**Hand-over after the visit: twin-motor fixed-wing survey aircraft**

The customer hires mapping aircraft to survey crews by the week. Crews are often new to the machine, fields are rough, and units come back scraped and go out again next day. We plan 2,000 aircraft a year.

**Work**
- Carry 0.6 kg in the camera bay, looking straight down. Their camera body is 102 × 62 × 48 mm. Its lens is 38 mm in diameter and stands 22 mm below the base. The ISO 1222 socket (1/4-20) is 56 mm from the lens axis.
- Fly 60 minutes at 18 m/s on one of their packs: 22.2 V, 16 Ah, 190 × 76 × 65 mm, 1.95 kg. Drive power is 1,400 W in all.
- Take 3.8 g at full mass, and full control movement at 25 m/s.

**Handling**
- Thrown by hand, landed on its belly on grass or stubble. No launcher, no runway.
- Ready to fly at no more than 7 kg.
- Assembled, it must stand on their check bench, 2.4 m across by 1.5 m long.
- Taken apart, no piece longer than 1.45 m, to fit a hire car.
- One person rigs it in 5 minutes without tools.
- The crew must be able to disable both motors from outside, without opening anything.
- It may be caught by a short shower.

**Depot**
- A motor, propeller or servo is changed with hand tools. A damaged wing or tail surface is swapped for one from stock.

**Our side**
The maker builds light unmanned aircraft. It has moulding, composites, machining, printing, sheet and wire work and electronics assembly, with outside suppliers for castings, pressings, extrusions, textiles, fasteners, motors and radio equipment.

The designer's answer:

## What the throw and the gust ask for

I budget 6.2 kg. At 3.8 g the wing lifts 6.2 × 9.81 × 3.8 = 231 N, the pack presses with 73 N and the payload with 23 N.

The wing spans 2,100 mm, with a 240 mm chord inboard and swept, tapered outer panels: 0.44 m² with ailerons. With a lift coefficient of 1.2 it stalls at √(2 × 60.8 / (1.225 × 0.44 × 1.2)) = 13.7 m/s. That is fast for a throw, and the main price of this size.

In cruise I assume a lift-to-drag ratio of 10: 6.1 N × 18 m/s / 0.55 efficiency, plus 15 W of electronics, is about 215 W. Using 80% of the pack's 355 Wh gives about 80 minutes.

## Propellers, ground and case

| Choice | Option | Result |
|---|---|---|
| Motor position, 300 mm out | Behind the wing | Disc covers 148 to 452 mm from the centre, across the aileron at 237 to 523. Rejected |
| | **Ahead of the wing** | 46 mm between disc and fuselage |
| Propeller, 304 mm | Fixed blades | 2 mm above level ground |
| | Fixed, axis 50 mm higher | 56 N × 0.05 m = 2.8 N m more nose-down pitch at full throttle. Rejected |
| | **Folding blades** | About 86 mm clear when folded 70° |
| Wing | One piece | 2.1 m, too long for the car |
| | Centre section with two tips | Two power and spar joints out in the wing, and a third large piece |
| | **Split at the fuselage** | Two panels of 978 mm, hooks included |

Static thrust is 28 N a side. Ideal power is 28^1.5 / √(2 × 1.225 × 0.0726) = 351 W. At 60% propeller and 85% motor efficiency that is about 690 W, so each side gets a 700 W motor, direct drive.

The thrower holds a fuselage 46 mm from the blades, so the autopilot has to be set to keep both motors still until the push of the throw has ended and a delay has passed. The delay must be tested, and also that a stumble can't start them.

## Wings that plug in

Two carbon joiners, 11.9 mm outside, run through the fuselage into buried 14 mm tubes. Lift outboard of the root is 101 N, acting 0.438 m from the fuselage frame: 44 N m. If the main joiner (8 mm bore, 132 mm³) carried it all, the stress would be 336 MPa; a good carbon tube takes 600 or more. The main tube ends 610 mm from the centre, because the swept leading edge soon crosses its line. The rear tube runs on to 790 mm.

A moulded hook on each root rib snaps behind a frame and is released by a finger through the front hatch. Power and signals mate as the wing slides home. The fuselage connector floats ±0.5 mm, so it carries no wing load.

Each motor hangs from a firewall and two plywood tie plates hooked over the main tube, so thrust bypasses the foam.

## Tail and controls

The tailplane, about 0.093 m² across the fuselage, sits 0.6 m behind the balance point: a tail volume of about 0.6. Both halves and the fin slide onto carbon tubes, take their angle from a pin, and latch. Their hooks are reached through the tail opening's outlet and a 30 mm belly hole.

| Axis | Needed | Available |
|---|---|---|
| Propeller | About 0.59 N m at full static thrust (585 W, 9,500 rpm) | 0.5 rated, 0.75 peak: launch and climb only |
| Aileron | 383 Pa × 0.016 m² × 0.056 m × 0.24 = 0.08 N m | 0.15 rated, 0.4 stall |
| Elevator, rudder | Less, on smaller surfaces | Same servo |

Servo arm and horn are both 18 mm, so torque passes one to one. The propeller shaft runs in two 695 bearings 30 mm apart. Plywood frames spread servo loads into the foam; nylon hinges carry the surfaces.

## Pack, camera and balance

The pack lies in the front bay on a slotted tray, under two straps, against a stop set by thumb screws. It slides 90 mm, which moves the balance by 90 × 1.95 / 6.2 = 28 mm. That covers airframe foam from 40 kg/m³ up to the density assumed for the balance as drawn, which puts the pack 3 mm from the front end of its travel. A denser grade would balance too far aft unless tray and stop are carried further forward.

The camera plate rides on four rubber mounts. The lens sits in the rounded front end of the belly port, 20 mm above the ground. The port runs back far enough for fingers to reach the camera's thumb screw. Left open, it would let stubble reach the lens, so a clear pane closes it from below, let into the belly and held by two pairs of magnets. The pane's drain, the front bay's only one, lies 28 mm behind the lens; a finger hooked into it pulls the pane off. The pane goes on after the camera's screw. The camera lifts out through the rear hatch.

## Materials and making

A laid-up composite shell would be lighter for its stiffness, but it cracks on stubble and takes hours of handwork, 2,000 times a year. Bead foam dents and can be glued.

| Pieces | Material | Process | What it asks |
|---|---|---|---|
| Fuselage, wings, tail, surfaces, hatches, nacelles, nose | Foam | Moulded | 1.5° draft, edges 3.2 mm or more, pockets in line with the mould's opening |
| Pads, tube stops and channel strips | Foam | Die-cut | Flat |
| Root fittings, horns | PA6 | Injection moulded | 0.8° draft on hooks and bosses; windows under the hooks save slides |
| Hatch rims, wing trays | ABS | Injection moulded | Thin, even walls |
| Antenna seat, receiver tray | ASA, for sunlight | Injection moulded | Draft |
| Servo and wing covers; horn plates | ASA | Die-cut; laser-cut | Flat |
| Side frames, cross deck | PC, 2 mm | Die-cut | Rounded windows |
| Battery tray | PC, 3 mm | Routed | Rounded slots |
| Camera pane | PC, 2 mm, clear and hard-coated | Routed | Rounded drain; film left on until it is fitted |
| Tie plates, firewalls, servo frames, equipment plates, battery stop and its clamp | Plywood | Laser-cut; the stop also drilled | Flat profiles, tabs and slots |
| Motor plates | Aluminium 5052-H32 | Laser-cut, tumbled | Flat |
| Power and wing boards | FR4 | Etched, soldered | Heavy copper |
| Pushrods | Stainless steel 304 | Cut, threaded | M2 ends |

Carbon tubes, motors, folding propellers, controllers, servos, hinges, connectors and electronics are bought.

## Power and signals

Each motor draws 700 / 22.2 = 32 A, through 12 AWG leads and 40 A wing contacts. The controllers sit in the wings, with their heat sinks in the propeller wash. A regulator feeds servos and electronics on separate rails. Tail leads run in clips along the hollow tail. The fin's lead has four spare turns, so the fin comes off its post still plugged in. The satellite receiver lies more than 400 mm behind the nearest motor lead. A switch in the left wall breaks both throttle signals.

## Building and mending it

Frames and root fittings go into the open fuselage halves. Tray, deck, camera floor and avionics are built on the bench and set into the right half. All leads are laid before the left half closes it. Wings and tail panels are complete units.

A servo comes out after two cover screws and its linkage; its plug is under the wing cover or at the tail panel's root. A motor needs its propeller off, the wing cover opened, its plug parted and four screws undone; four more move its plate to the new motor. The battery tray and frames are glued in for good.

## Against the brief

| Target | Verdict |
|---|---|
| 2,000 a year | Not shown: the processes suit it, but mould cycles, assembly hours and cost have to be worked out |
| 0.6 kg, camera fit | Met: plate under 13 MPa at 3.8 g (23 N × 114 mm / 4 / 51 mm³), against about 60 for birch plywood with its face grain lengthwise; hatch clears about 149 × 91 |
| 60 min at 18 m/s | About 80 worked; to be tested |
| Their pack, 1,400 W | Pack met: 190 × 76 through a hatch that clears 324 × 89. Power: 2 × 700 W at 22.2 V, but above the motors' rated torque; how long they can hold it has to be worked out from their heating |
| 3.8 g | Joiners met by calculation, 336 MPa against 600; whole wing to be tested |
| Control at 25 m/s | Met: 0.08 N m against 0.15 rated; full-thrust propeller wash at most doubles it (383 + 28 / 0.0726 = 769 Pa), within the 0.4 stall |
| 7 kg | 6.2 budgeted; to be weighed |
| Bench 2.4 × 1.5 m | Met: 2.10 × 1.35 |
| Longest piece 1.45 m | Met: fuselage 1.29 |
| Hand launch | Missed in calm air; needs a good headwind. The wing needs more area, to be worked out from measured throws at full mass; it will cost foam, drag, stronger joiners and a larger tail |
| Belly landing | To be tested: the blades must be folded, and the lens pane must stay on its magnets in stubble; its effect on the pictures has to be tested too |
| Rigging | No tools: met, with latches, magnets, straps and thumb screws. 5 minutes: to be tested |
| Motors disabled from outside | Met: one two-pole switch behind the wing cuts both throttle signals |
| Shower | Drains fitted, and the camera port is closed but for its own, but motors are open; to be tested |
| Depot repairs | Met: screws, nuts and plugs for motor, propeller and servo; wings and tail panels unlatch by hand. Out again next day: repair of a scraped aircraft to be timed |

Weak spots still open:
- **Foam grade decides the mass.** I estimate 17.3 litres of foam and 4.4 kg of everything else. The budget allows 104 kg/m³; a 150 kg/m³ grade brings 7.0 kg and a stall near 15 m/s. The grade has to be fixed before release.
- If a motor isn't braked before touchdown, its blades have 2 mm. A blade that strikes can throw splinters, so the autopilot must be set to brake both motors on every approach, from a height to be found in flight tests.
- The outside switch stops the motors but isolates nothing; only the battery plug does. The customer has to be asked whether that is enough; if not, an isolator worked from outside must be added.
- Three joiners are loose pieces that a crew can lose. Spares or a tether are to be settled with the customer.

The model that follows doesn't yet have the larger wing. The sums above are for the present wing: mass, balance, flight time, joiners, ailerons and bench fit must be worked out again for the larger one. No aircraft should go to a crew until that wing and both motor settings are in, and they and the lens pane are tested.

design.py (build123d, millimetres) builds the pieces and their assembly, and ends with product, the parts list, where each made piece names the folder of its shop programs. Its other words: bodies: what moves as one, the first standing still; joins: how the copies of a body hold; joints: a tree, each at 0 in the pose drawn; loops: pins that close a linkage; cables: drawn only; order: each copy with the way it comes from, and how far; show: about six seconds of the product at work; yearly: how many are made in a year; spec: the ratings, loads, sizes and flows of such a product; drives: what moves each axis; tools: tool points with their payload; balances: it walks, flies, swims or balances. Part 1 of 3:

FILE: design.py
"""Twin-motor survey aircraft in bead foam. The nose points to -x, the right wing to +y."""
import math
from bisect import bisect
from functools import cache
from itertools import accumulate

from build123d import *


# General
DRAFT = 1.5  # foam mouldings and trays
FINE_DRAFT = 0.8  # nylon fittings
EDGE = 3.2  # trailing edges: the thinnest foam that fills
SEAM = 0.3  # room round what is let into foam
BOND = 0.1  # play of a glued seat
WALL = 1.5  # covers and trays
FITTING = 3  # root ribs, root plates and tail seats
SHEET = 2  # polycarbonate frames
PLY = 3
M3_CLEAR = 3.4
LEAD_IN = 0.6
SIDES = (1, -1)  # right, left
DOWNWARD = Plane((0, 0, 0), x_dir=(1, 0, 0), z_dir=(0, 0, -1))
CORNERS = [(1, 1), (1, -1), (-1, 1), (-1, -1)]

# Fuselage rows: x, half width, bottom, top, fullness above and below
HULL = [(20, 5, 75, 85, 2, 2), (24, 18, 64, 96, 2, 2), (36, 35, 49, 110, 2.1, 2.2), (60, 55, 33, 126, 2.4, 2.6),  # nose
        (90, 70, 22, 140, 2.7, 3), (130, 83, 13, 153, 3, 3.6), (200, 96, 6, 168, 3.4, 4.6), (300, 102, 5, 179, 3.7, 5),
        (430, 102, 5, 185, 4, 5), (640, 100, 5, 185, 4, 5), (740, 90, 14, 183, 3.8, 4.4), (850, 76, 34, 179, 3.5, 3.8),
        (975, 59, 56, 173, 3.4, 3.3), (1065, 48, 69, 168, 3.3, 3), (1150, 41, 80, 161, 3, 3), (1230, 32, 91, 153, 3, 3),
        (1265, 24, 98, 148, 3, 3), (1282, 14, 105, 143, 3, 3)]
CABIN = [(102, 60, 32, 116, 4, 3.4), (130, 70, 26, 120, 5, 3.8), (200, 86, 17, 130, 6, 4.6), (300, 92, 16, 142, 7, 4.8),
         (460, 92, 16, 161, 6, 5), (640, 90, 16, 162, 6, 5), (740, 80, 25, 163, 5, 4.4), (850, 66, 44, 162, 4.6, 3.8),
         (975, 49, 66, 155, 4, 3.3), (1065, 38, 79, 151, 3.6, 3), (1150, 31, 90, 146, 3, 3), (1228, 22, 100, 140, 3, 3)]
NOSE_JOINT, NOSE_Z, SPIGOT_D, SPIGOT = 90, 80, 84, 10
INLET, INLET_Z = (30, 10), 64  # cooling air
PITOT_D, PITOT_OUT = 6, 25
CABIN_Y, FLAT_WALL_X = 84, 366  # flat inner walls for the frames, from here aft
RAIL_X, RAIL_Y, RAIL_Z = (224, 686), 54, 26  # ledges for the battery tray and camera floor
WEB = 10
WEBS = [(RAIL_X[1], 96, 59, 120, 46), (790, 165, 98, 100, 80), (930, 165, 108, 70, 60)]  # x, top, window centre, width, depth
DRAIN_D = 6  # behind each web, for rain from the tail opening
KEYS = [(160, 15.5), (330, 10.5), (460, 10.5), (520, 173), (725, 17.5), (780, 172), (920, 167), (1000, 65), (1267, 120)]  # x, z on the seam
KEY_D, KEY = 5, 4
PAD_X, PAD_Y, PAD = 475, 44, (340, 26, 8)
PORT_X, PORT = 602, (94, 50)  # camera opening in the belly
PANE, PANE_R, PANE_Z, PANE_MAGNET = (126, 53.4), 6, 7, 55  # closes the port from below; magnets on the seam, from the port's middle
PANE_DRAIN_X, PANE_DRAIN = 32, (22, 14)  # behind the lens, and wide enough for a fingertip
SWITCH_X, SWITCH_Y, SWITCH_Z, SWITCH_D = 725, -91.5, 120, 10  # safety switch on the left, static port on the right
FINGER_X, FINGER_D = 1177, 30  # reaches the fin's hook from below

# Hatches: seat (origin at the rear edge), length, width, lugs from and to (from the front), width over the lugs, magnets
HATCHES = {"front": (Location((460, 0, 172), (0, -7, 0)), 345, 110, 110, 255, 126, (125, 240)),
           "rear": (Location((712, 0, 172)), 170, 112, 74, 140, 130, (122,))}
HATCH_R, HATCH_GAP, LEDGE, RIM, RIM_LIP = 12, 1, 9, 2, 3
TONGUE, CREASE = (10, 30, 5), 53  # the crease runs across the front hatch, this far from its rear edge
MAGNET_D, MAGNET_H, MAGNET_INSET = 8, 2, 8
PULL_TAB, TAB_FOOT, TAB_RISE, TAB_GRIP, TAB_LEAN = (20, 0.4), 25, 15, 28, 40  # clear film

# Rear deck
SEAT_X, SEAT_Z, SEAT_D, WELL_D, WELL = 847, 171, 56, 33, 8
OPENING_X, OPENING, OPENING_Z = 975, (115, 70, 60), 160  # length, front and rear width; top of its tray
RECEIVER_CELL, RECEIVER_DEPTH = 69, 16

# Wing, from its leading edge on the centreline
WING = Location((430, 0, 152))
CHORD, CROWN, FLAT = 240, 22, 8  # thickness above and below the chord
STUB_Y = 107
RIB_Y, PANEL_Y, JOINT_Y = STUB_Y + FITTING, STUB_Y + 2 * FITTING, 525
FAIRING = (70, -22, 285, 26, 14)  # y, nose, tail, above, below
OUTER_PANEL = [(JOINT_Y, 0, CHORD, CROWN, FLAT), (670, 41, 243, 18, FLAT), (815, 81, 247, 15, FLAT),
               (960, 122, 250, 11, 7), (1010, 142, 251, 9, 6), (1036, 168, 251, 7, 4.5), (1050, 208, 250, 3, 3)]  # tip
SPAR_Z, TUBE_D, JOINER_D = 4, 14, 12
SPARS = {"main": (70, 500, 500), "rear": (150, 680, 420)}  # x, buried tube, joiner
STOP = 10  # foam plug at a joiner's end
WING_KEYS_X, WING_KEY = (48, 128), (20, 15, 12)  # locate the outer panel in the inner one
BAY_X, BAY = 110, (50, 182, 19.5)  # wiring tray
BAY_SCREWS, BAY_BOSS_D, BAY_PILOT = (43, 150), 5, 6
WING_BOARD_Y, WING_BOARD, WING_BOARD_HOLES, BOARD_BOSS = 162, (42, 52), (34, 44), 3.5
BOARD, BOARD_R = 1.6, 3
WIRE_PAD_X, WIRE_PAD_Y, SIGNAL_PLUG_Y, SERVO_PLUG_Y = 10, 16, 19, 10  # on the wing board
SIGNAL_PLUG, SIGNAL_BEND = 8, 4  # a mated JST PH plug's height, and the radius on which its lead turns inside the cover
ESC_Y, ESC, ESC_POSTS = 225, (30, 56, 12), (20, 44)
HEAT_SINK, FINS = (24, 46, 12), 10  # stands through the cover, in the propeller's wash
PHASE_PLUG_Y, PHASE_PITCH = 272, 6.5
DUCT_WIDTH, DUCT_TOP, DUCT_FLOOR, SERVO_DUCT = 22, 9, -19, 14  # each duct passes its lead's plug
PLUG_WINDOW = (27.2, 10.2)  # D-sub shell size A
PLUG_SCREWS, PLUG_SCREW_D, PLUG_SCREW_HEAD = 33.3, 2.5, 5.6
PLUG_SPACING, PLUG_BACK, CONTACT_X = 6.5, 8, 9  # mated flanges of shell A stand 6.35 to 7.1 apart
SOCKET_Y = PANEL_Y - PLUG_SPACING
BUSH_D, BUSH, FLOAT = 3.4, 3.6, 0.5  # the socket floats further than the joiners' play, so they alone carry the wing
ROOT_SCREWS, ROOT_BOSS_D, ROOT_HOLE = (54, 168), 7.2, 12  # the bosses reach through the foam to the frames
WING_HOOK_X, WING_HOOK, WING_BARB = 36, RIB_Y - CABIN_Y + SHEET, 1.4  # catches behind the front frame
HOOK, HOOK_TAB, HOOK_PLAY = (3, 8), 10, 0.4
HOOK_WINDOW, OVERTRAVEL = (6.6, 8.8), 0.5  # a pressed hook meets a stop soon after it lets go

# Nacelles and motors
MOTOR_Y, MOTOR_Z, FIREWALL_X = 300, 2, -75  # folded blades end ahead of the wing
NACELLE = [(FIREWALL_X, 31, -28, 32, 4, 4), (-40, 30, -27, 29, 4, 4), (0, 29, -26, 21, 4, 4),
           (30, 28, -25, 13, 3.6, 3.8), (56, 26, -23, 7, 3, 3.4), (82, 21, -17, 3, 2.6, 3)]  # ends ahead of the wing cover
NACELLE_LIP, DUCT_END = 11, 40  # how far it laps over the wing; its duct is open underneath from DUCT_END aft
FIREWALL, MOUNT_SQUARE = (58, 16), 37
CROSS_HUB, CROSS_ARM, CROSS = 34, 10, 3
MOTOR_HOLES = [(12.5, 0), (-12.5, 0), (0, 9.5), (0, -9.5)]  # 19 x 25 M3 motor face
TIE_Y, TIE_TOP, TIE_TAB = 21.5, 10, 12
NUT_BARREL = 4.2
MOTOR_SHAFT, BEARING_Z, PROP_Z, PROP_HUB = 5, (0, 30), 50, 10
PROP_PITCH = 203  # 12 x 8 inch
YOKE, YOKE_WIDTH, BLADE_ROOT, BLADE_PIN, FOLD = 47, 14, 8, 3, 70  # the blades fold back beside the nacelle for a belly landing
BLADE = [(31, 7, 4), (42, 17, 4.2), (60, 26, 3.6), (80, 28, 3), (105, 24, 2.4), (130, 17, 1.8), (152, 7, 1.2)]  # radius, chord, thickness

# Tail, from the nose of each root fitting; rows: span, nose, tail, half thickness
TAIL_X, TAIL_STUB_Y, TAIL_Z = 1065, 49, 120
TAIL = Location((TAIL_X, TAIL_STUB_Y + 2 * FITTING, TAIL_Z))
FIN = Location((1155, 0, 138), (90, 0, 0))
TAILPLANE_ROWS = [(0, 0, 165, 11), (115, 21, 160, 10.5), (230, 42, 155, 8.5), (262, 51, 154, 7), (277, 64, 153, 5), (282, 78, 153, 3)]
FIN_ROWS = [(0, -55, 173, 12), (24, -55, 175, 12), (42, -42, 177, 12), (100, 8, 182, 10), (155, 52, 187, 8.5), (180, 75, 189, 6), (192, 100, 190, 3)]
TAIL_SPAR_X, TAIL_TUBE_D, TAIL_TUBE, TAIL_JOINER_D, TAIL_STRIP = 94, 8, 160, 6, 4
TAIL_JOINER, FIN_POST, FIN_POST_SUNK = 426, 130, 33
TAIL_HOOK_X, TAIL_HOOK, TAIL_BARB, HOOK_STOP, TAIL_PLUG_X = 28, 24, 1, 9, 52
TAIL_PIN_X, TAIL_PIN_D, TAIL_PIN = 13, 4, 9  # sets the panel's incidence
TAIL_BOSS_D, TAIL_BOSS = 11, 8
TAIL_PLUG, TAIL_SOCKET = (8, 2.6), (10.6, 4.4)  # three-pin servo connector, 2.54 pitch
LEAD_WAY, SLACK_ROOM = (12, 8), (20, 24)  # the servo's plug passes freely, and its spare lead lies in the root
COIL_R, COIL_AT, COIL_PITCH, COIL_TURNS = 6, (-3, 13, 2), 1.5, 4  # the fin's spare lead lets it come right off its post while plugged in
TAIL_ROOF_X, TAIL_ROOF_Z = 1094, 126

# Control surfaces, from the hinge line; rows: span, chord, above, below
AILERON_Y = 235
AILERON_ROWS = [(AILERON_Y + 2, 42, 9, 5), (JOINT_Y - 2, 70, 9, 5)]
ELEVATOR_ROWS = [(2, 45, 7, 7), (274, 33, 5, 5), (282, 28, 3, 3)]
RUDDER_ROWS = [(-33, 34, 4, 4), (-26, 41, 7, 7), (180, 59, 6, 6), (192, 60, 3, 3)]
HINGE_GAP, BEVEL = 1, 4
# Linkages: where the horn meets the hinge line, servo ahead of it, hinges from the horn
AILERON = ((198, 380, 0), 80, (-115, -40, 40, 115))
ELEVATOR = ((120, 140, -1.5), 50, (-115, -40, 40, 115))
RUDDER = ((130, 75, 0), 80, (-40, 25, 90))
THROW, RUDDER_THROW = 20, 25
ARM, LEVER = 18, 2  # length and thickness of servo arm and horn
HORN_X, HORN_FOOT, HORN_TONGUE, HORN_SEATS = 13, (16, 8), 8, (-2, 5)
LEAF = (15, 4, 3)
STIFFENER_X, STIFFENER_D, STIFFENER = 21.5, 2, 200
SERVO, SERVO_AT = (29, 27, 13), (-8, -19.5)  # case without its gear dome, from the arm
SERVO_LUGS, SERVO_LUG_Y = (40, 2), -12
COVER, COVER_SCREWS, SERVO_FRAME = (48, 55), [(-19, 1), (3, -40)], 6
ARM_ROOM, ARM_ROOM_Y = (22, 11), -1.5
BALL_Y, ROD_D, ROD_SHORT, ROD_THREAD = 5.5, 2, 9, 8
SHANK = 15  # ball link, from the ball's centre to its jam nut

# Frames and equipment
DECK_X, DECK_Z, DECK = 488, 116, 86  # behind both straps
FRAME_POST, FRAME_R = 24, 2.5
POWER_X, POWER_BOARD, POWER_HOLES, OUTLET_Y, STANDOFF = 484, (84, 76), (74, 66), 20, 10
INLET_PINS = [(-5.45, 15.4), (5.45, 15.4)]  # XT90PW: minus, plus
OUTLET_PINS = [[(side * OUTLET_Y + x, -23.6) for x in (-3.6, 3.6)] for side in SIDES]  # XT60PW
REGULATOR_PLUG, SENSE_PLUG = (4, -26), (-34, 16)  # on the power board
FLOOR_WIDTH = 128
TRAY_X, TRAY, TRAY_R = 381, 298, 8
BATTERY_X, BATTERY = 348, (190, 76, 65)  # balances the aircraft as made at 27% of the mean chord
BATTERY_RANGE = (345, 435)  # the pack's travel; at the rear end it gives the same balance to an airframe of 40 kg/m3 EPO
BATTERY_STOP, STOP_SCREWS, STOP_SCREW, STOP_CLAMP = (80, 22, 12), 64, 30, 14
STOP_PAD = (76, 30, 5)  # cushions the pouch, and keeps it from the thumb screws
STOP_X = BATTERY_X - (BATTERY[0] + BATTERY_STOP[2]) / 2 - STOP_PAD[2]
STOP_SLOT = (BATTERY_RANGE[1] - BATTERY_RANGE[0] + 3, 5, 2.2)
STOP_SLOTS = [(sum(BATTERY_RANGE) / 2 + STOP_X - BATTERY_X - TRAY_X, side * STOP_SCREWS / 2) for side in SIDES]
STRAPS_X, STRAP = (354, 416), (20, 1.5)
STRAP_SLOT, STRAP_SLOTS = (24, 5, 2.2), [(x - TRAY_X, side * (BATTERY[1] / 2 + 1)) for x in STRAPS_X for side in SIDES]
TAPE, TAPES, TAPE_PITCH = (25, 50, 2), 5, 58  # hook-and-loop under the pack, on the tray's rungs
TRAY_SLOT, TRAY_SLOTS = (31, 14, 4), [(TAPE_PITCH * (i + 1 - TAPES / 2), 18 * j) for i in range(TAPES - 1) for j in (-1, 0, 1)]
CAMERA_X, CAMERA_FLOOR, CAMERA_PLATE, CAMERA_MOUNTS = 606, 150, (130, 76), (114, 60)
TRIPOD_D, TRIPOD_SCREW, TRIPOD_SOCKET = 6.35, 4.5, 5.5  # ISO 1222, 1/4-20 UNC: the screw's projection and the socket's depth
LENS_X, CAMERA_SCREW_X = -26, 30
DAMPER = 10
GEL_MOUNT, GEL_WAIST = (8, 14), 5  # the autopilot rides at 40 Hz, well under the propellers' 110 to 185
SHELF_X, SHELF_Z, SHELF = 662, 96, (108, 172, 158)  # length, front and rear width
PILOT_X, PILOT, PILOT_HOLES = 692, (56, 40, 16), 30.5
RADIO_X, RADIO_Y = 740, 40
REGULATOR_Y, AIRSPEED_X, AIRSPEED_Y = 63, 684, 58
CLIP, CLIPS_X, CLIP_Y = (10, 18, 8), (280, 470), 54
FLOOR_Z = RAIL_Z + PLY
PACK_Z = FLOOR_Z + TAPE[2]
POWER_Z = DECK_Z + SHEET + STANDOFF


# ---------------------------------------------------------------- sections and small tools

def even(rows, count):
    """Rows on curves that pass through the given ones without overshoot, closer together toward both ends."""
    steps = [math.hypot(b[0] - a[0], max(abs(v - u) for u, v in zip(a[1:4], b[1:4]))) for a, b in zip(rows, rows[1:])]
    rates = [[(v - u) / h for u, v in zip(a, b)] for a, b, h in zip(rows, rows[1:], steps)]
    slopes = [rates[0], *([2 * p * q / (p + q) if p * q > 0 else 0 for p, q in zip(a, b)] for a, b in zip(rates, rates[1:])), rates[-1]]
    out = []
    for i in range(1, count - 1):
        share = i / (count - 1)
        s, k = sum(steps) * (share - 0.1 * math.sin(2 * math.pi * share)), 0
        while s > steps[k]:
            s, k = s - steps[k], k + 1
        t, h = s / steps[k], steps[k]
        out.append([(1 + 2 * t) * (1 - t) ** 2 * a + t * (1 - t) ** 2 * h * p + t * t * (3 - 2 * t) * b + t * t * (t - 1) * h * q
                    for a, b, p, q in zip(rows[k], rows[k + 1], slopes[k], slopes[k + 1])])
    return [rows[0], *out, rows[-1]]


def slope(angle):
    return math.tan(math.radians(angle))


def flank(x, half, bottom, top, above, below, side):
    """One side of a fuselage section from crown to keel, with draft from the seam."""
    mid, high, lean = (bottom + top) / 2, (top - bottom) / 2, half * slope(DRAFT)
    fine = []
    for k in range(401):
        t, n = k * math.pi / 400, above if k < 200 else below
        out = math.sin(t) ** (2 / n) if 0 < k < 400 else 0
        fine.append(Vector(x, side * half * out, mid + (high - lean * out) * math.copysign(abs(math.cos(t)) ** (2 / n), math.cos(t))))
    run = [0, *accumulate((b - a).length for a, b in zip(fine, fine[1:]))]
    spots = [(bisect(run, s := run[-1] * k / 12) - 1, s) for k in range(1, 12)]
    points = [fine[0], *(fine[i] + (fine[i + 1] - fine[i]) * ((s - run[i]) / (run[i + 1] - run[i])) for i, s in spots), fine[-1]]
    ways = [Vector(0, way * side * half, -lean).normalized() * (run[-1] / 12) for way in (1, -1)]
    return Edge.make_spline(points, ways, parameters=list(range(13)), scale=False)


def pod(rows, count, whole=True):
    """A smooth body along x, or its right half."""
    return Solid.make_loft([Wire([flank(*r, 1), flank(*r, -1) if whole else Edge.make_line((r[0], 0, r[2]), (r[0], 0, r[3]))]) for r in even(rows, count)])


def foil_side(y, nose, tail, height, stop):
    """One side of a NACA four-digit section, from the nose to x = stop."""
    def point(k):
        u = (k / 10) ** 2 * (stop - nose) / (tail - nose)
        full = 2.969 * math.sqrt(u) - 1.26 * u - 3.516 * u ** 2 + 2.843 * u ** 3 - 1.036 * u ** 4
        return Vector(nose + u * (tail - nose), y, height * full + math.copysign(EDGE / 2, height) * u)
    ways = [(point(k + 0.001) - point(k)) * 1000 for k in (0, 10)]
    return Edge.make_spline([point(k) for k in range(11)], ways, parameters=list(range(11)), scale=False)


def wing_section(y, nose=0, tail=CHORD, above=CROWN, below=FLAT):
    """Cambered, and flat underneath from 15 to 68% of the chord."""
    chord = tail - nose
    under = [(nose + 0.15 * chord, y, -below), (nose + 0.68 * chord, y, -below), (tail, y, -EDGE / 2), (tail, y, EDGE / 2)]
    chin = Edge.make_bezier((nose, y, 0), (nose, y, -0.6 * below), (nose + 0.06 * chord, y, -0.9 * below), under[0])
    return Face(Wire([foil_side(y, nose, tail, above, tail), chin, *(Edge.make_line(a, b) for a, b in zip(under, under[1:]))]))


def tail_section(y, nose, tail, half, stop):
    upper, lower = (foil_side(y, nose, tail, side * half, stop) for side in SIDES)
    return Face(Wire([upper, Edge.make_line(upper @ 1, lower @ 1), lower]))


def side_view(y):
    """Sketch plane in x and z; a positive extrusion runs inboard, to -y."""
    return Plane.XZ.offset(-y)


def block(x0, x1, y0, y1, z0, z1):
    return Solid.make_box(x1 - x0, y1 - y0, z1 - z0, Plane((x0, y0, z0)))


def pocket(x, y, floor, mouth, length, width, radius=0):
    """A drafted pocket along z; its sizes hold at the floor."""
    more = abs(floor - mouth) * slope(DRAFT)
    with BuildPart() as room:
        with BuildSketch(Plane((x, y, mouth), x_dir=(1, 0, 0), z_dir=(0, 0, floor - mouth))):
            if radius:
                RectangleRounded(length + 2 * more, width + 2 * more, radius + more)
            else:
                Rectangle(length + 2 * more, width + 2 * more)
        extrude(amount=abs(floor - mouth), taper=DRAFT)
    return room.part


def tunnel(x, z, length, height, end):
    """A drafted way from the seam out through the fuselage wall."""
    with BuildPart() as way:
        for y in (-1, end):
            more = 2 * (end - y) * slope(FINE_DRAFT)
            with BuildSketch(side_view(y)), Locations((x, z)):
                RectangleRounded(length + more, height + more, 2)
        loft(ruled=True)
    return way.part


def channel(x, z, d, start, length):
    """A round-topped groove along y for a buried tube, open to the underside."""
    with BuildPart() as groove:
        with BuildSketch(side_view(start)):
            with Locations((x, z - 8)):
                SlotCenterToCenter(16, d + BOND, rotation=90)
        extrude(amount=-length)
    return groove.part


def left(piece):
    with BuildPart() as mirrored:
        add(piece.mirror(Plane.XZ))
    return mirrored.part


def on_wing(x, z=SPAR_Z):
    """A place in the wing's section, as x and z of the fuselage."""
    return WING.position.X + x, WING.position.Z + z


# ---------------------------------------------------------------- fuselage

@cache
def hull():
    return pod(HULL, 34)


def hatch_outline(which, more=0):
    _, length, width, lug_from, lug_to, over_lugs, _ = HATCHES[which]
    step = (over_lugs - width) / 2
    edge = [(0, width / 2), (lug_to - length + step / 2, width / 2), (lug_to - length, over_lugs / 2),
            (lug_from - length, over_lugs / 2), (lug_from - length - step / 2, width / 2), (-length, width / 2)]
    with BuildSketch() as outline:
        Polygon(*edge, *((x, -y) for x, y in reversed(edge)), align=None)
        fillet(outline.vertices().filter_by(lambda v: 1 - length < v.X < -1), 3)
        fillet(outline.vertices().filter_by(lambda v: not 1 - length < v.X < -1), HATCH_R)
        if more:
            offset(amount=more)
    return outline.sketch


def hatch_opening(which, more=0):
    _, length, width, *_ = HATCHES[which]
    with BuildSketch() as outline:
        with Locations((-length / 2, 0)):
            RectangleRounded(length - 2 * (LEDGE - more), width - 2 * (LEDGE - more), HATCH_R / 2 + more)
    return outline.sketch


def magnet_spots(which):
    _, length, _, _, _, over_lugs, along = HATCHES[which]
    return [(x - length, side * (over_lugs / 2 - MAGNET_INSET)) for x in along for side in SIDES]


def opening_outline(more=0):
    length, front, rear = OPENING
    with BuildSketch() as outline:
        Polygon((0, -front / 2), (length, -rear / 2), (length, rear / 2), (0, front / 2), align=None)
        fillet(outline.vertices(), 4)
        if more:
            offset(amount=more)
    return outline.sketch


def frame_outline(which, more=0):
    """The side frames' blanks, from the main joiner's centre."""
    rear = SPARS["rear"][0] - SPARS["main"][0]
    post, deck = FRAME_POST / 2, DECK_Z - on_wing(0)[1]
    corners = {"front": [(post, -106), (post, 10), (-44, 10), (-54, 5), (-54, -10), (-post, -10), (-post, deck), (-128, deck), (-128, -80), (-post, -80), (-post, -106)],
               "middle": [(16, deck - 26), (64, deck - 26), (64, deck), (16, deck)],
               "rear": [(rear - 12, -46), (rear + 104, -46), (rear + 104, -12), (rear + 25, -12), (rear + 25, 10), (rear - 12, 10)]}[which]
    with BuildSketch() as outline:
        Polygon(*corners, align=None)
        fillet(outline.vertices(), FRAME_R)
        if more:
            offset(amount=more)
    return outline.sketch


@cache
def fuselage_skin():
    """The right half as the mould's cavity forms it."""
    with BuildPart() as skin:
        add(pod(HULL, 34, whole=False))
        split(bisect_by=Plane.YZ.offset(NOSE_JOINT))
        loft([WING * wing_section(*FAIRING), WING * wing_section(STUB_Y)])
        _, nose, tail, half = TAILPLANE_ROWS[0]
        loft([TAIL * tail_section(-38, nose - 14, tail + 16, half + 4, tail + 16), TAIL * tail_section(-2 * FITTING, nose, tail, half, tail)])
        with BuildSketch(side_view(PAD_Y - PAD[1] / 2 - SEAM)):  # flat for the belly pad
            with Locations((PAD_X, 0)):
                Rectangle(PAD[0] + 2 * SEAM, 2 * PAD[2])
        extrude(amount=-CABIN_Y, mode=Mode.SUBTRACT)
    return skin.part


@cache
def fuselage_rooms():
    """All that the mould's core forms in the right half."""
    with BuildPart() as rooms:
        add(pod(CABIN, 20, whole=False))
        add(block(FLAT_WALL_X, HULL[-1][0], CABIN_Y, STUB_Y, 0, 200), mode=Mode.SUBTRACT)
        add(block(*RAIL_X, RAIL_Y, STUB_Y, 0, FLOOR_Z), mode=Mode.SUBTRACT)
        add(block(TAIL_ROOF_X, HULL[-1][0], -1, STUB_Y, TAIL_ROOF_Z, 200), mode=Mode.SUBTRACT)
        for x, top, z, width, depth in WEBS:
            with BuildSketch(Plane.YZ.offset(x)):
                Rectangle(2 * STUB_Y, top, align=(Align.CENTER, Align.MIN))
                with Locations((0, z)):
                    RectangleRounded(width, depth, 18, mode=Mode.SUBTRACT)
            extrude(amount=WEB, mode=Mode.SUBTRACT)
        with BuildSketch(Plane.XY.offset(RAIL_Z)):  # seats of the battery tray and camera floor
            front, rear = TRAY_X - TRAY / 2 - SEAM, CAMERA_X + CAMERA_FLOOR / 2 + SEAM
            with Locations(((front + rear) / 2, 0)):
                Rectangle(rear - front, FLOOR_WIDTH + 2 * SEAM)
        extrude(amount=PLY + 1)
        with BuildSketch(Plane((SHELF_X, 0, SHELF_Z))):  # groove of the avionics tray
            add(shelf_outline(SEAM))
        extrude(amount=PLY + SEAM)
        for which in ("front", "middle", "rear"):
            with BuildSketch(side_view(CABIN_Y)):
                with Locations(on_wing(SPARS["main"][0])):
                    add(frame_outline(which, SEAM))
            extrude(amount=CABIN_Y + 1)

        # hatch seats
        for which, (seat, length, *_) in HATCHES.items():
            with BuildSketch(Plane(seat).offset(-RIM)):
                add(hatch_outline(which, HATCH_GAP))
            extrude(amount=40)
            with BuildSketch(Plane(seat)):
                add(hatch_opening(which, SEAM))
            extrude(amount=-24)
            add(seat * block(-length - TONGUE[0] - 2, 2 - length, -1, TONGUE[1] / 2 + SEAM, -1, TONGUE[2] + BOND))

        # antenna seat, tail opening and the holes in nose and belly
        with Locations((SEAT_X, 0, SEAT_Z)):
            Cone(SEAT_D / 2, SEAT_D / 2 + 1, 12, align=(Align.CENTER, Align.CENTER, Align.MIN), rotation=(0, 0, -90))
            Cylinder(WELL_D / 2 + RIM + SEAM, 40, rotation=(0, 0, -90))
        with BuildSketch(Plane((OPENING_X, 0, OPENING_Z + RECEIVER_DEPTH), x_dir=(1, 0, 0), z_dir=(0, 0, -1))):
            add(opening_outline(RECEIVER_DEPTH * slope(DRAFT) + BOND / 2))
        extrude(amount=2 * RECEIVER_DEPTH, taper=DRAFT)
        with BuildSketch(Plane.YZ.offset(NOSE_JOINT - 1)):
            with Locations(Location((0, NOSE_Z), 180)):
                Circle((SPIGOT_D + BOND) / 2)
        extrude(amount=2 * SPIGOT)
        with BuildSketch():
            with Locations((PORT_X, 0)):
                SlotOverall(*PORT)
        extrude(amount=RAIL_Z - 2)
        with BuildSketch():  # seat of the camera pane
            with Locations((PORT_X, 0)):
                RectangleRounded(PANE[0] + 2 * SEAM, PANE[1] + 2 * SEAM, PANE_R)
        extrude(amount=PANE_Z + SHEET)
        with Locations(*((PORT_X + side * PANE_MAGNET, 0, PANE_Z + SHEET) for side in SIDES)):
            Cylinder((MAGNET_D + BOND) / 2, 2 * MAGNET_H, rotation=(0, 0, -90))
        with Locations((FINGER_X, 0, 90)):
            Cylinder(FINGER_D / 2, 30, rotation=(0, 0, -90))
        with Locations(*((x + WEB + DRAIN_D / 2 + 1, 0, 0) for x, *_ in WEBS)):
            Cylinder(DRAIN_D / 2, 2 * NOSE_Z, rotation=(0, 0, -90))

        # ways through the wall to the wing, tailplane and safety switch
        with BuildSketch(side_view(-1)):
            with Locations(*(on_wing(x) for x, _, _ in SPARS.values())):
                Circle(JOINER_D / 2 + SEAM)
            with Locations(*map(on_wing, ROOT_SCREWS)):
                Circle(ROOT_BOSS_D / 2 + SEAM)
            with Locations((SWITCH_X, SWITCH_Z)):
                Circle((SWITCH_D + BOND) / 2)
        extrude(amount=-STUB_Y - 1)
        with BuildSketch(side_view(-1)):
            with Locations((TAIL_X + TAIL_SPAR_X, TAIL_Z)):
                Circle((TAIL_BOSS_D + SEAM) / 2)
            with Locations((TAIL_X + TAIL_PIN_X, TAIL_Z)):
                Circle(TAIL_PIN_D / 2 + 2 * SEAM)
        extrude(amount=-TAIL_STUB_Y - 1)
        add(tunnel(*on_wing(BAY_X), 41, 13.5, STUB_Y))
        add(tunnel(*on_wing(WING_HOOK_X + HOOK_WINDOW[0] / 2), 10, 10, STUB_Y))
        first, last = TAIL_HOOK_X - 5, TAIL_PLUG_X + 8
        add(tunnel(TAIL_X + (first + last) / 2, TAIL_Z, last - first, 11, TAIL_STUB_Y))

        # socket of the fin
        _, nose, tail, half = FIN_ROWS[0]
        extrude(FIN * tail_section(0, nose - 1, tail + 4, half + 2 * SEAM, RUDDER[0][0]), 40, dir=(0, 0, 1))
        _, nose, tail, half = TAILPLANE_ROWS[0]
        extrude(FIN * tail_section(1, nose - 1, tail + 2, half + SEAM / 2, ELEVATOR[0][0]), 2 * FITTING + 1, dir=(0, 0, -1))
        add(FIN * block(TAIL_PIN_X - TAIL_PIN_D, last, -20, -1, -6, 6))
        with BuildSketch(Plane((FIN * Pos(TAIL_SPAR_X, 0, 0)).position, x_dir=(0, -1, 0))) as post:
            Circle((TAIL_JOINER_D + BOND) / 2)
        extrude(amount=-FIN_POST_SUNK)
        with BuildSketch(*post.workplanes):
            Circle((TAIL_BOSS_D + SEAM) / 2)
        extrude(amount=-2 * FITTING - TAIL_BOSS - SEAM)
    return rooms.part


@cache
def fuselage_half():
    with BuildPart() as half:
        add(fuselage_skin())
        add(fuselage_rooms(), mode=Mode.SUBTRACT)
    return half.part


def seam_keys(more=0):
    with BuildPart() as keys:
        with BuildSketch(side_view(0)):
            with Locations(*KEYS):
                Circle(KEY_D / 2 + more)
        extrude(amount=KEY + 2 * more, taper=5)
    return keys.part


def make_right_fuselage():
    with BuildPart() as half:
        add(fuselage_half())
        add(seam_keys())
    return half.part


def make_left_fuselage():
    with BuildPart() as half:
        add(left(fuselage_half()))
        add(seam_keys(BOND), mode=Mode.SUBTRACT)
    return half.part


def nose_rooms():
    with BuildPart() as rooms:
        with BuildSketch(Plane((NOSE_JOINT + SPIGOT, 0, NOSE_Z), x_dir=(0, 1, 0), z_dir=(-1, 0, 0))):
            Circle(SPIGOT_D / 2 - 7)
        extrude(amount=52, taper=2 * DRAFT)
        with BuildSketch(Plane.YZ.offset(HULL[0][0])):
            with Locations((0, NOSE_Z)):
                Circle((PITOT_D + BOND) / 2)
            with Locations((0, INLET_Z)):
                SlotOverall(*INLET)
        extrude(amount=NOSE_JOINT - HULL[0][0])
    return rooms.part


def make_nose_cap():
    with BuildPart() as cap:
        add(hull())
        split(bisect_by=Plane.YZ.offset(NOSE_JOINT), keep=Keep.BOTTOM)
        with BuildSketch(Plane.YZ.offset(NOSE_JOINT)):
            with Locations((0, NOSE_Z)):
                Circle(SPIGOT_D / 2)
        extrude(amount=SPIGOT, taper=2 * DRAFT)
        add(nose_rooms(), mode=Mode.SUBTRACT)
    return cap.part


def hatch_pockets(which):  # for the magnets and the pull tab, and the front hatch's hollow
    _, length, width, *_ = HATCHES[which]
    with BuildPart() as rooms:
        with Locations(*magnet_spots(which)):
            Cylinder((MAGNET_D + BOND) / 2, 2 * MAGNET_H)
        Box(2 * (TAB_FOOT + SEAM), PULL_TAB[0] + 2 * SEAM, 2 * PULL_TAB[1])
        if which == "front":
            add(pocket(-length / 2 - 20, 0, 14, -1, length - 100, width - 24, HATCH_R))
    return rooms.part.solids()


def hatch(which):
    seat, length, *_ = HATCHES[which]
    with BuildPart() as lid:
        extrude(hatch_outline(which), 40, taper=DRAFT)
        add(seat.inverse() * hull(), mode=Mode.INTERSECT)
        with BuildSketch(), Locations((-length, 0)):
            RectangleRounded(2 * TONGUE[0], TONGUE[1], 4)
        extrude(amount=TONGUE[2], taper=10)
        add(hatch_pockets(which), mode=Mode.SUBTRACT)
    return lid.part


def make_front_hatch():
    seat, _, width, *_ = HATCHES["front"]
    with BuildPart() as crease:
        add(block(-CREASE - 1, 1 - CREASE, -width, width, 1, 40))
        add(Pos(0, 0, -1.5) * seat.inverse() * hull(), mode=Mode.SUBTRACT)
    with BuildPart() as lid:
        add(hatch("front"))
        add(crease.part, mode=Mode.SUBTRACT)
    return lid.part


def make_rear_hatch():
    return hatch("rear")


def rim_room(which):
    with BuildPart() as room:
        extrude(DOWNWARD * hatch_opening(which, -WALL), RIM + RIM_LIP, taper=DRAFT)
    return room.part


def rim(which):
    with BuildPart() as frame:
        extrude(hatch_outline(which, HATCH_GAP - SEAM), -RIM)
        extrude(hatch_opening(which), -RIM - RIM_LIP)
        fillet(frame.faces().filter_by(Axis.Z).sort_by(Axis.Z)[1].inner_wires()[0].edges(), WALL / 2)
        add(rim_room(which), mode=Mode.SUBTRACT)
        with Locations(*magnet_spots(which)):
            Hole((MAGNET_D + BOND) / 2)
    return frame.part


def make_front_rim():
    return rim("front")


def make_rear_rim():
    return rim("rear")


def make_antenna_seat():
    well, lean = WELL_D / 2, WELL * slope(2 * DRAFT)
    with BuildPart() as seat:
        with BuildSketch(Plane.XZ) as section:
            Polygon((0, -WELL), (well + RIM - lean, -WELL), (well + RIM, 0), (SEAT_D / 2 - SEAM, 0), (SEAT_D / 2 - SEAM, RIM),
                    (well, RIM), (well - lean, RIM - WELL), (0, RIM - WELL), align=None)
            fillet(section.vertices().filter_by(lambda v: 1 < v.X < well + RIM - lean / 2), 1)
        revolve(axis=Axis.Z)
        Hole(3.25)  # SMA bulkhead
    return seat.part


def receiver_room():
    """The inside of the tail opening's tray: the satellite receiver in front, the cooling outlet behind."""
    with BuildPart() as room:
        extrude(DOWNWARD * opening_outline(-WALL), RECEIVER_DEPTH - WALL, taper=DRAFT)
        fillet(room.edges().group_by(Axis.Z)[0], WALL / 2)
        with BuildSketch(Plane.XY.offset(WALL - RECEIVER_DEPTH)), Locations((RECEIVER_CELL + WALL, 0)):
            Rectangle(WALL, OPENING[2] - 6)
        extrude(amount=6, taper=DRAFT, mode=Mode.SUBTRACT)
        with BuildSketch(Plane.XY.offset(-RECEIVER_DEPTH)):
            with Locations(((RECEIVER_CELL + OPENING[0]) / 2, 0)):
                RectangleRounded(32, 46, 5)
            with Locations((10, 0)):  # cable
                RectangleRounded(12, 14, 3)
        extrude(amount=WALL)
    return room.part


def make_receiver_tray():
    with BuildPart() as tray:
        extrude(DOWNWARD * opening_outline(), RECEIVER_DEPTH, taper=DRAFT)
        add(receiver_room(), mode=Mode.SUBTRACT)
    return tray.part


def make_belly_pad():  # EVA
    with BuildPart() as pad:
        with BuildSketch():
            RectangleRounded(PAD[0], PAD[1], 10)
        extrude(amount=PAD[2])
    return pad.part


# ---------------------------------------------------------------- frames and trays

def make_front_frame():
    spar = SPARS["main"][0]
    with BuildPart() as frame:
        with BuildSketch():
            add(frame_outline("front"))
            Circle(JOINER_D / 2 + 0.15, mode=Mode.SUBTRACT)
            with Locations((ROOT_SCREWS[0] - spar, 0)):
                Circle(M3_CLEAR / 2, mode=Mode.SUBTRACT)
            with Locations((WING_HOOK_X - spar, 0)):
                Rectangle(*hook_way(WING_BARB), align=(Align.MIN, Align.CENTER), mode=Mode.SUBTRACT)
            with Locations((-68, -60)), GridLocations(36, 0, 3, 1):
                RectangleRounded(28, 28, 4, mode=Mode.SUBTRACT)
            with Locations((0, -57)), GridLocations(0, 31, 1, 3):
                RectangleRounded(13, 24, 3, mode=Mode.SUBTRACT)
        extrude(amount=SHEET)
    return frame.part


def make_middle_frame():
    with BuildPart() as frame:
        with BuildSketch():
            add(frame_outline("middle"))
            with Locations((40, -53)), GridLocations(11, 0, 4, 1):
                RectangleRounded(7, 16, 2, mode=Mode.SUBTRACT)
        extrude(amount=SHEET)
    return frame.part


def make_rear_frame():
    main, rear = SPARS["main"][0], SPARS["rear"][0]
    with BuildPart() as frame:
        with BuildSketch():
            add(frame_outline("rear"))
            with Locations((rear - main, 0)):
                Circle(JOINER_D / 2 + 0.15, mode=Mode.SUBTRACT)
                with Locations((46, -29)), GridLocations(27, 0, 4, 1):
                    RectangleRounded(20, 22, 4, mode=Mode.SUBTRACT)
            with Locations((ROOT_SCREWS[1] - main, 0)):
                Circle(M3_CLEAR / 2, mode=Mode.SUBTRACT)
        extrude(amount=SHEET)
    return frame.part


def make_cross_deck():
    with BuildPart() as deck:
        with BuildSketch():
            RectangleRounded(DECK, 2 * (CABIN_Y - BOND), 3)
            with Locations((POWER_X - DECK_X, 0)):
                RectangleRounded(46, 54, 8, mode=Mode.SUBTRACT)
                with GridLocations(*reversed(POWER_HOLES), 2, 2):
                    Circle(M3_CLEAR / 2, mode=Mode.SUBTRACT)
            with Locations((on_wing(SPARS["main"][0])[0] - FRAME_R / 2 - DECK_X, 0)), GridLocations(0, 2 * CABIN_Y, 1, 2):  # notches locate it on the frames' posts
                Rectangle(FRAME_POST + FRAME_R + SEAM, 2 * (SHEET + BOND), mode=Mode.SUBTRACT)
        extrude(amount=SHEET)
    return deck.part


def make_battery_tray():
    with BuildPart() as tray:
        with BuildSketch():
            RectangleRounded(TRAY, FLOOR_WIDTH, TRAY_R)
            with Locations(*STRAP_SLOTS):
                RectangleRounded(*STRAP_SLOT, mode=Mode.SUBTRACT)
            with Locations(*STOP_SLOTS):
                RectangleRounded(*STOP_SLOT, mode=Mode.SUBTRACT)
            with Locations(*TRAY_SLOTS):
                RectangleRounded(*TRAY_SLOT, mode=Mode.SUBTRACT)
        extrude(amount=PLY)
    return tray.part


def make_battery_stop():
    """A bar across the front of the pack. It bridges the tape, and is clamped anywhere along the tray's slots."""
    width, height, thickness = BATTERY_STOP
    with BuildPart() as stop:
        with BuildSketch():
            RectangleRounded(width, height, 2, align=(Align.CENTER, Align.MIN))
            Rectangle(TAPE[1] + 4, 2 * (TAPE[2] + 1), mode=Mode.SUBTRACT)
        extrude(amount=thickness / 2, both=True)
        with Locations(side_view(0)), GridLocations(STOP_SCREWS, 0, 2, 1):
            Hole(M3_CLEAR / 2)
    return stop.part


def make_stop_pad():  # EVA
    width, height, thickness = STOP_PAD
    with BuildPart() as pad:
        with BuildSketch():
            RectangleRounded(width, height, 5, align=(Align.CENTER, Align.MIN))
        extrude(amount=thickness / 2, both=True)
    return pad.part


def make_stop_clamp():
    """Carries the stop's two nuts under the tray."""
    with BuildPart() as clamp:
        with BuildSketch():
            RectangleRounded(STOP_CLAMP, BATTERY_STOP[0], 3)
            with GridLocations(0, STOP_SCREWS, 1, 2):
                Circle(NUT_BARREL / 2, mode=Mode.SUBTRACT)
        extrude(amount=PLY)
    return clamp.part


def make_camera_floor():
    with BuildPart() as floor:
        with BuildSketch():
            RectangleRounded(CAMERA_FLOOR, FLOOR_WIDTH, 6)
            RectangleRounded(98, 84, 12, mode=Mode.SUBTRACT)
            with GridLocations(*CAMERA_MOUNTS, 2, 2):
                Circle(M3_CLEAR / 2, mode=Mode.SUBTRACT)
        extrude(amount=PLY)
    return floor.part


def make_camera_plate():
    with BuildPart() as plate:
        with BuildSketch():
            RectangleRounded(*CAMERA_PLATE, 5)
            with Locations((LENS_X, 0)):
                RectangleRounded(60, 42, 2, mode=Mode.SUBTRACT)
            for x, y, d in ((14, 0, 10), (CAMERA_SCREW_X, 0, 6.6), (49, 0, 16), (14, 16, 4), (14, -16, 4)):
                with Locations((x, y)):
                    Circle(d / 2, mode=Mode.SUBTRACT)
            with GridLocations(*CAMERA_MOUNTS, 2, 2):
                Circle(M3_CLEAR / 2, mode=Mode.SUBTRACT)
        extrude(amount=PLY)
    return plate.part


def make_camera_pane():
    """Closes the belly port under the lens; a finger in its drain pulls it off its magnets."""
    with BuildPart() as pane:
        with BuildSketch():
            RectangleRounded(*PANE, PANE_R)
            with GridLocations(2 * PANE_MAGNET, 0, 2, 1):
                Circle((MAGNET_D + BOND) / 2, mode=Mode.SUBTRACT)
            with Locations((PANE_DRAIN_X, 0)):
                SlotOverall(*PANE_DRAIN, rotation=90, mode=Mode.SUBTRACT)
        extrude(amount=SHEET)
    return pane.part


def shelf_outline(more=0):
    length, front, rear = SHELF
    with BuildSketch() as outline:
        Polygon((0, -front / 2), (length, -rear / 2), (length, rear / 2), (0, front / 2), align=None)
        fillet(outline.vertices(), 4)
        if more:
            offset(amount=more)
    return outline.sketch


def make_avionics_tray():
    with BuildPart() as tray:
        with BuildSketch():
            add(shelf_outline())
            with Locations((PILOT_X - SHELF_X, 0)):
                with GridLocations(PILOT_HOLES, PILOT_HOLES, 2, 2):
                    Circle(M3_CLEAR / 2, mode=Mode.SUBTRACT)
            with Locations((RADIO_X - SHELF_X, 0), (PILOT_X - SHELF_X, -51)):
                RectangleRounded(42, 36, 8, mode=Mode.SUBTRACT)
        extrude(amount=PLY)
    return tray.part


# ---------------------------------------------------------------- pockets that the five linkages share

def hinge_slots(linkage):
    at, _, hinges = linkage
    return [Pos(at) * block(-LEAF[0] - SEAM, LEAF[0] + SEAM, y - (LEAF[1] + BOND) / 2, y + (LEAF[1] + BOND) / 2, -12, LEAF[2] / 2) for y in hinges]


def servo_pocket(linkage):
    at, ahead, _ = linkage
    floor, mouth = SERVO[2] / 2, -13
    with BuildPart() as room:
        add(pocket(*SERVO_AT, floor, mouth, SERVO[0] - SEAM, SERVO[1] + BOND))  # grips the case along the pushrod
        add(pocket(SERVO_AT[0], SERVO_LUG_Y, floor, mouth, SERVO_LUGS[0] + 1, SERVO_LUGS[1] + BOND))
        add(pocket(0, ARM_ROOM_Y, floor, mouth, *ARM_ROOM))
        add(pocket(*SERVO_AT, SERVO_FRAME - floor, mouth, COVER[0] + SEAM, COVER[1] + SEAM, 5))
    return Pos(at) * Pos(-ahead, 0, 0) * room.part


def surface_pockets(linkage):
    """From the underside: hinge slots, the stiffener's groove, the horn's seat and slot."""
    rooms = [channel(STIFFENER_X, 0, STIFFENER_D, -STIFFENER / 2 - 1, STIFFENER + 2),
             pocket(HORN_X, 0, HORN_SEATS[0], -10, HORN_FOOT[0] + 2 * SEAM, HORN_FOOT[1] + 2 * SEAM),
             pocket(HORN_X, 0, HORN_SEATS[1], -10, HORN_TONGUE + SEAM, LEVER + SEAM)]
    return [*hinge_slots(linkage), *(Pos(linkage[0]) * room for room in rooms)]


def control_surface(rows, linkage):
    at = linkage[0]
    with BuildPart() as surface:
        for y, chord, above, below in rows:
            with BuildSketch(side_view(y)), Locations((at[0], 0)):
                Polygon((HINGE_GAP, -EDGE / 2), (HINGE_GAP + BEVEL, -below), (chord, -EDGE / 2),
                        (chord, EDGE / 2), (HINGE_GAP + BEVEL, above), (HINGE_GAP, EDGE / 2), align=None)
        loft(ruled=True)
        for room in surface_pockets(linkage):
            add(room, mode=Mode.SUBTRACT)
        add(Pos(at) * pocket(HORN_X, 0, HORN_SEATS[1], 12, HORN_FOOT[0] + 2 * SEAM, HORN_FOOT[1] + 2 + 2 * SEAM, 2), mode=Mode.SUBTRACT)
    return surface.part


def make_right_aileron():
    return control_surface(AILERON_ROWS, AILERON)


def make_left_aileron():
    return left(make_right_aileron())


def make_right_elevator():
    return control_surface(ELEVATOR_ROWS, ELEVATOR)


def make_left_elevator():
    return left(make_right_elevator())


def make_rudder():
    return control_surface(RUDDER_ROWS, RUDDER)


def make_horn():
    foot, top = HORN_SEATS[0] - WALL, HORN_SEATS[1] + WALL
    with BuildPart() as horn:
        with BuildSketch(Plane.XZ):
            Polygon((5, foot), (4, -9), (-2.4, 2.4 - ARM), (2.4, -2.4 - ARM), (19, foot), align=None)
            with Locations((HORN_X, foot)):
                Rectangle(HORN_TONGUE, top - foot, align=(Align.CENTER, Align.MIN))
            with Locations((0, -ARM)):
                Circle(3.5)
                Circle(1.1, mode=Mode.SUBTRACT)
        extrude(amount=LEVER / 2, both=True)
        with BuildSketch(Plane((HORN_X, 0, foot))):
            Rectangle(*HORN_FOOT)
        extrude(amount=WALL)
    return horn.part


def make_horn_plate():
    with BuildPart() as plate:
        with BuildSketch():
            RectangleRounded(HORN_FOOT[0], HORN_FOOT[1] + 2, 2)
            Rectangle(HORN_TONGUE + BOND, LEVER + BOND, mode=Mode.SUBTRACT)
        extrude(amount=WALL)
    return plate.part


def make_servo_frame():  # takes the servo's lugs and the cover's screws
    with BuildPart() as frame:
        with BuildSketch():
            with Locations(SERVO_AT):
                RectangleRounded(*COVER, 5)
                Rectangle(SERVO[0] + SEAM, SERVO[1] + SEAM, mode=Mode.SUBTRACT)
            with Locations((SERVO_AT[0], SERVO_LUG_Y)):
                Rectangle(SERVO_LUGS[0] + 2 * SEAM, SERVO_LUGS[1] + SEAM, mode=Mode.SUBTRACT)
            with Locations((0, ARM_ROOM_Y)):
                Rectangle(*ARM_ROOM, mode=Mode.SUBTRACT)
            with Locations(*COVER_SCREWS):
                Circle(0.8, mode=Mode.SUBTRACT)
        extrude(amount=SERVO_FRAME / 2, both=True)
    return frame.part


def make_servo_cover():
    with BuildPart() as cover:
        with BuildSketch():
            with Locations(SERVO_AT):
                RectangleRounded(*COVER, 5)
            with Locations(*COVER_SCREWS):
                Circle(1.25, mode=Mode.SUBTRACT)
            RectangleRounded(20, 5, 2, mode=Mode.SUBTRACT)
        extrude(amount=WALL / 2, both=True)
    return cover.part


def pushrod_length(linkage):
    return linkage[1] - 2 * ROD_SHORT


def make_long_pushrod():  # M2 at both ends
    return tube(ROD_D, 0, pushrod_length(AILERON), 0.3)


def make_short_pushrod():
    return tube(ROD_D, 0, pushrod_length(ELEVATOR), 0.3)


# ---------------------------------------------------------------- wing

def spar_channels():
    return [channel(x, SPAR_Z, TUBE_D, PANEL_Y, length - FITTING + 1) for x, length, _ in SPARS.values()]


def tie_outline():
    """From the firewall to a hook over the main tube."""
    spar = SPARS["main"][0]
    with BuildSketch() as outline:
        Polygon((FIREWALL_X, -FLAT), (spar + 14, -FLAT), (spar + 14, 11), (spar + 8, 17), (spar - 15, 17), (10, TIE_TOP), (FIREWALL_X, TIE_TOP), align=None)
    return outline.sketch


def wing_keys(more=0):
    width, length, height = WING_KEY
    with BuildPart() as keys:
        with BuildSketch(DOWNWARD.offset(FLAT - height)), Locations(*((x, -JOINT_Y) for x in WING_KEYS_X)):
            Trapezoid(width + more, length + 3 * more, 80, align=(Align.CENTER, Align.MIN))
        extrude(amount=height + more)
    return keys.part.solids()


def inner_wing_pockets():
    with BuildPart() as slots:
        for side in SIDES:
            with BuildSketch(side_view(MOTOR_Y + side * TIE_Y)):
                add(tie_outline())
            extrude(amount=(PLY + BOND) / 2, both=True)
    bay_end, servo_start = PANEL_Y + BAY[1] + SEAM, AILERON[0][1] + SERVO_AT[1]
    bay = pocket(BAY_X, bay_end - BAY[1], WALL - FLAT + BAY[2], -FLAT - 1, BAY[0] - SEAM, 2 * BAY[1])
    ducts = [pocket(BAY_X, (bay_end + end) / 2 - 1, top, -FLAT - 1, width, end - bay_end)
             for width, top, end in ((DUCT_WIDTH, DUCT_TOP, MOTOR_Y + DUCT_WIDTH / 2 + 2), (SERVO_DUCT, DUCT_TOP - 1, servo_start))]
    return [*spar_channels(), *slots.part.solids(), *wing_keys(BOND), bay, *ducts, servo_pocket(AILERON), *hinge_slots(AILERON)]


@cache
def make_right_inner_wing():
    with BuildPart() as panel:
        extrude(wing_section(PANEL_Y), JOINT_Y - PANEL_Y, dir=(0, 1, 0))
        with BuildSketch(), Locations((AILERON[0][0] - HINGE_GAP, AILERON_Y)):
            Rectangle(CHORD, JOINT_Y, align=Align.MIN)
        extrude(amount=CROWN, both=True, mode=Mode.SUBTRACT)
        for room in inner_wing_pockets():
            add(room, mode=Mode.SUBTRACT)
    return panel.part


def make_left_inner_wing():
    return left(make_right_inner_wing())


@cache
def make_right_outer_wing():
    with BuildPart() as panel:
        loft([wing_section(*row) for row in even(OUTER_PANEL, 18)])
        add(wing_keys())
        add(spar_channels(), mode=Mode.SUBTRACT)
    return panel.part


def make_left_outer_wing():
    return left(make_right_outer_wing())


def nacelle_room():
    """From the front: the recess for the firewall's nuts, the room that slides over both tie plates, and the duct for the motor's lead and cooling air."""
    front = Plane.YZ.offset(FIREWALL_X)
    with BuildPart() as room:
        with BuildSketch(front), Locations((0, MOTOR_Z)):
            RectangleRounded(MOUNT_SQUARE + 10, MOUNT_SQUARE + 10, 5)
        extrude(amount=3)
        with BuildSketch(front), Locations((0, -FLAT)):
            Rectangle(2 * TIE_Y + PLY + BOND, FLAT + TIE_TOP + BOND, align=(Align.CENTER, Align.MIN))
            Rectangle(DUCT_WIDTH, -FLAT - DUCT_FLOOR, align=(Align.CENTER, Align.MAX))
        extrude(amount=DUCT_END - FIREWALL_X)
    return room.part


def make_nacelle():  # a pod of its own that slips over the plain leading edge
    with BuildPart() as nacelle:
        add(pod(NACELLE, 12))
        extrude(wing_section(-MOTOR_Y), 2 * MOTOR_Y, dir=(0, 1, 0), mode=Mode.SUBTRACT)
        add(block(NACELLE_LIP, CHORD, -MOTOR_Y, MOTOR_Y, 0, 2 * CROWN), mode=Mode.SUBTRACT)
        add(nacelle_room(), mode=Mode.SUBTRACT)
        add(block(DUCT_END, CHORD, -DUCT_WIDTH / 2, DUCT_WIDTH / 2, 2 * DUCT_FLOOR, 0), mode=Mode.SUBTRACT)
    return nacelle.part


def strip(length, width, thickness):  # closes a tube's channel
    with BuildPart() as cover:
        with BuildSketch():
            Rectangle(width, length, align=(Align.CENTER, Align.MIN))
        extrude(amount=thickness)
    return cover.part


def make_main_strip():
    return strip(SPARS["main"][1] - FITTING, TUBE_D, FLAT + SPAR_Z - TUBE_D / 2)


def make_rear_strip():
    return strip(SPARS["rear"][1] - FITTING, TUBE_D, FLAT + SPAR_Z - TUBE_D / 2)


def make_tail_strip():
    return strip(TAIL_TUBE - FITTING, TAIL_TUBE_D, TAIL_STRIP)


def make_tube_stop():
    return tube(JOINER_D, 0, STOP)


def hook(x, z, y, reach, barb):
    """A latch arm that stands inboard from the face at y. Its barb catches an edge at x, reach further in; a finger presses the tab aft."""
    thick, wide = HOOK
    lean, catch = slope(FINE_DRAFT), reach + HOOK_PLAY
    front, back = x + BOND, x + BOND + catch * lean + thick
    with BuildPart() as arm:
        for stations in ([(0, front + catch * lean), (catch, front)],
                         [(catch, x - barb), (catch + 1, x - barb + 0.05), (catch + 4, front + 0.2), (catch + HOOK_TAB, front + 0.6)]):
            for depth, face in stations:
                with BuildSketch(side_view(y - depth)), Locations((face, z)):
                    Rectangle(back - depth * lean - face, wide - 2 * depth * lean, align=(Align.MIN, Align.CENTER))
            loft(ruled=True)
    return arm.part


def hook_way(barb):
    """The window that a barb passes; its rear edge stops the arm."""
    return barb + BOND + HOOK[0] + OVERTRAVEL, HOOK_WINDOW[1]


def plug_screws(y, side):
    """The heads of a D-sub's two screws, on the face at y that looks outboard (1) or inboard (-1)."""
    return [Location((BAY_X + u * PLUG_SCREWS / 2, y, SPAR_Z), (-90 * side, 0, 0)) for u in SIDES]

def hook_window(x, z, y, reach):
    """The room under a hook's barb, out through its rib: it spares the mould a slide."""
    lean, catch = slope(FINE_DRAFT), reach + HOOK_PLAY
    with BuildPart() as room:
        for depth in (-FITTING, catch):
            more = (catch - depth) * lean
            with BuildSketch(side_view(y - depth)), Locations((x + BOND + more, z)):
                Rectangle(4 + 2 * more, HOOK[1] + 2 * more, align=(Align.MAX, Align.CENTER))
        loft(ruled=True)
    return room.part


@cache
def make_right_wing_rib():
    latch = (WING_HOOK_X, SPAR_Z, RIB_Y, WING_HOOK)
    with BuildPart() as rib:
        extrude(wing_section(RIB_Y), FITTING, dir=(0, 1, 0))
        with BuildSketch(side_view(PANEL_Y)):
            with Locations(*((x, SPAR_Z) for x, _, _ in SPARS.values())):
                Circle((TUBE_D + BOND) / 2)
            with Locations((BAY_X, SPAR_Z)):
                RectangleRounded(*PLUG_WINDOW, 2)
        extrude(amount=FITTING, mode=Mode.SUBTRACT)
        with Locations(*plug_screws(RIB_Y, -1)):
            CounterSinkHole(PLUG_SCREW_D / 2 + 0.1, PLUG_SCREW_HEAD / 2, FITTING, counter_sink_angle=90)
        add(hook_window(*latch), mode=Mode.SUBTRACT)
        add(hook(*latch, WING_BARB))
    return rib.part


def make_left_wing_rib():
    return left(make_right_wing_rib())


@cache
def make_right_root_plate():
    with BuildPart() as plate:
        extrude(wing_section(STUB_Y), FITTING, dir=(0, 1, 0))
        with Locations(*(Location((x, RIB_Y, SPAR_Z), (-90, 0, 0)) for x, _, _ in SPARS.values())):
            CounterSinkHole(JOINER_D / 2 + 0.1, JOINER_D / 2 + 0.1 + LEAD_IN, counter_sink_angle=90)
        with BuildSketch(side_view(RIB_Y)):
            with Locations((BAY_X, SPAR_Z)):
                RectangleRounded(*PLUG_WINDOW, 2)
            with Locations((WING_HOOK_X - 1.5, SPAR_Z)):
                Rectangle(*HOOK_WINDOW, align=(Align.MIN, Align.CENTER))
        extrude(amount=FITTING, mode=Mode.SUBTRACT)
        with BuildSketch(side_view(STUB_Y)), Locations(*((x, SPAR_Z) for x in ROOT_SCREWS)):
            Circle(ROOT_BOSS_D / 2)
        extrude(amount=STUB_Y - CABIN_Y, taper=FINE_DRAFT)
        for y, toward, d in ((CABIN_Y, 1, 2.4), (RIB_Y, -1, 3.6)):  # pilot holes, and cores from the far end
            with BuildSketch(*(Plane((x, y, SPAR_Z), z_dir=(0, toward, 0)) for x in ROOT_SCREWS)):
                Circle(d / 2)
            extrude(amount=ROOT_HOLE, taper=FINE_DRAFT, mode=Mode.SUBTRACT)
        with Locations(*plug_screws(RIB_Y, 1)):
            CounterSinkHole(PLUG_SCREW_D / 2 + 0.1, PLUG_SCREW_HEAD / 2, FITTING, counter_sink_angle=90)
    return plate.part


def make_left_root_plate():
    return left(make_right_root_plate())


def tray_room():
    """The inside of the wing tray, open at both ends, round the bosses for the cover, the board and the motor controller."""
    width, length, depth = BAY
    board, controller = ((0, y - PANEL_Y - length / 2) for y in (WING_BOARD_Y, ESC_Y))
    with BuildPart() as room:
        with BuildSketch(), Locations((0, -5)):
            RectangleRounded(width - 2 * WALL, length + 10 - 2 * WALL, 2)
        extrude(amount=depth - WALL, taper=DRAFT)
        fillet(room.edges().group_by(Axis.Z)[-1], WALL / 2)
        with BuildSketch(), Locations((0, length / 2)):
            Rectangle(DUCT_WIDTH + 2, 10)
        extrude(amount=depth - WALL - 2, taper=2 * DRAFT)
        for centre, grid, height in (((0, 0), BAY_SCREWS, depth - WALL), (board, WING_BOARD_HOLES, BOARD_BOSS), (controller, ESC_POSTS, depth - WALL - ESC[2])):
            with BuildSketch(Plane((0, 0, depth - WALL), x_dir=(-1, 0, 0), z_dir=(0, 0, -1))), Locations(centre), GridLocations(*grid, 2, 2):
                Circle(BAY_BOSS_D / 2 + height * slope(FINE_DRAFT))
            extrude(amount=height, taper=FINE_DRAFT, mode=Mode.SUBTRACT)
            with BuildSketch(Plane.XY.offset(depth - WALL - height)), Locations(centre), GridLocations(*grid, 2, 2):
                Circle(0.9)
            extrude(amount=min(BAY_PILOT, height + WALL), taper=FINE_DRAFT)
    return room.part


def make_wing_tray():
    width, length, depth = BAY
    with BuildPart() as tray:
        with BuildSketch():
            RectangleRounded(width, length, 0.6)
        extrude(amount=depth, taper=DRAFT)
        add(tray_room(), mode=Mode.SUBTRACT)
        with BuildSketch(DOWNWARD.offset(-depth)), GridLocations(*BAY_SCREWS, 2, 2):  # the tall bosses are cored from behind
            Circle(1.5)
        extrude(amount=depth - BAY_PILOT - WALL, taper=FINE_DRAFT, mode=Mode.SUBTRACT)
    return tray.part


def make_wing_cover():
    with BuildPart() as cover:
        with BuildSketch():
            RectangleRounded(BAY[0], BAY[1], 2)
            with GridLocations(*BAY_SCREWS, 2, 2):
                Circle(1.25, mode=Mode.SUBTRACT)
            with Locations((0, ESC_Y - PANEL_Y - BAY[1] / 2)):
                RectangleRounded(HEAT_SINK[0] + 2 * SEAM, HEAT_SINK[1] + 2 * SEAM, 0.5, mode=Mode.SUBTRACT)
        extrude(amount=WALL)
    return cover.part
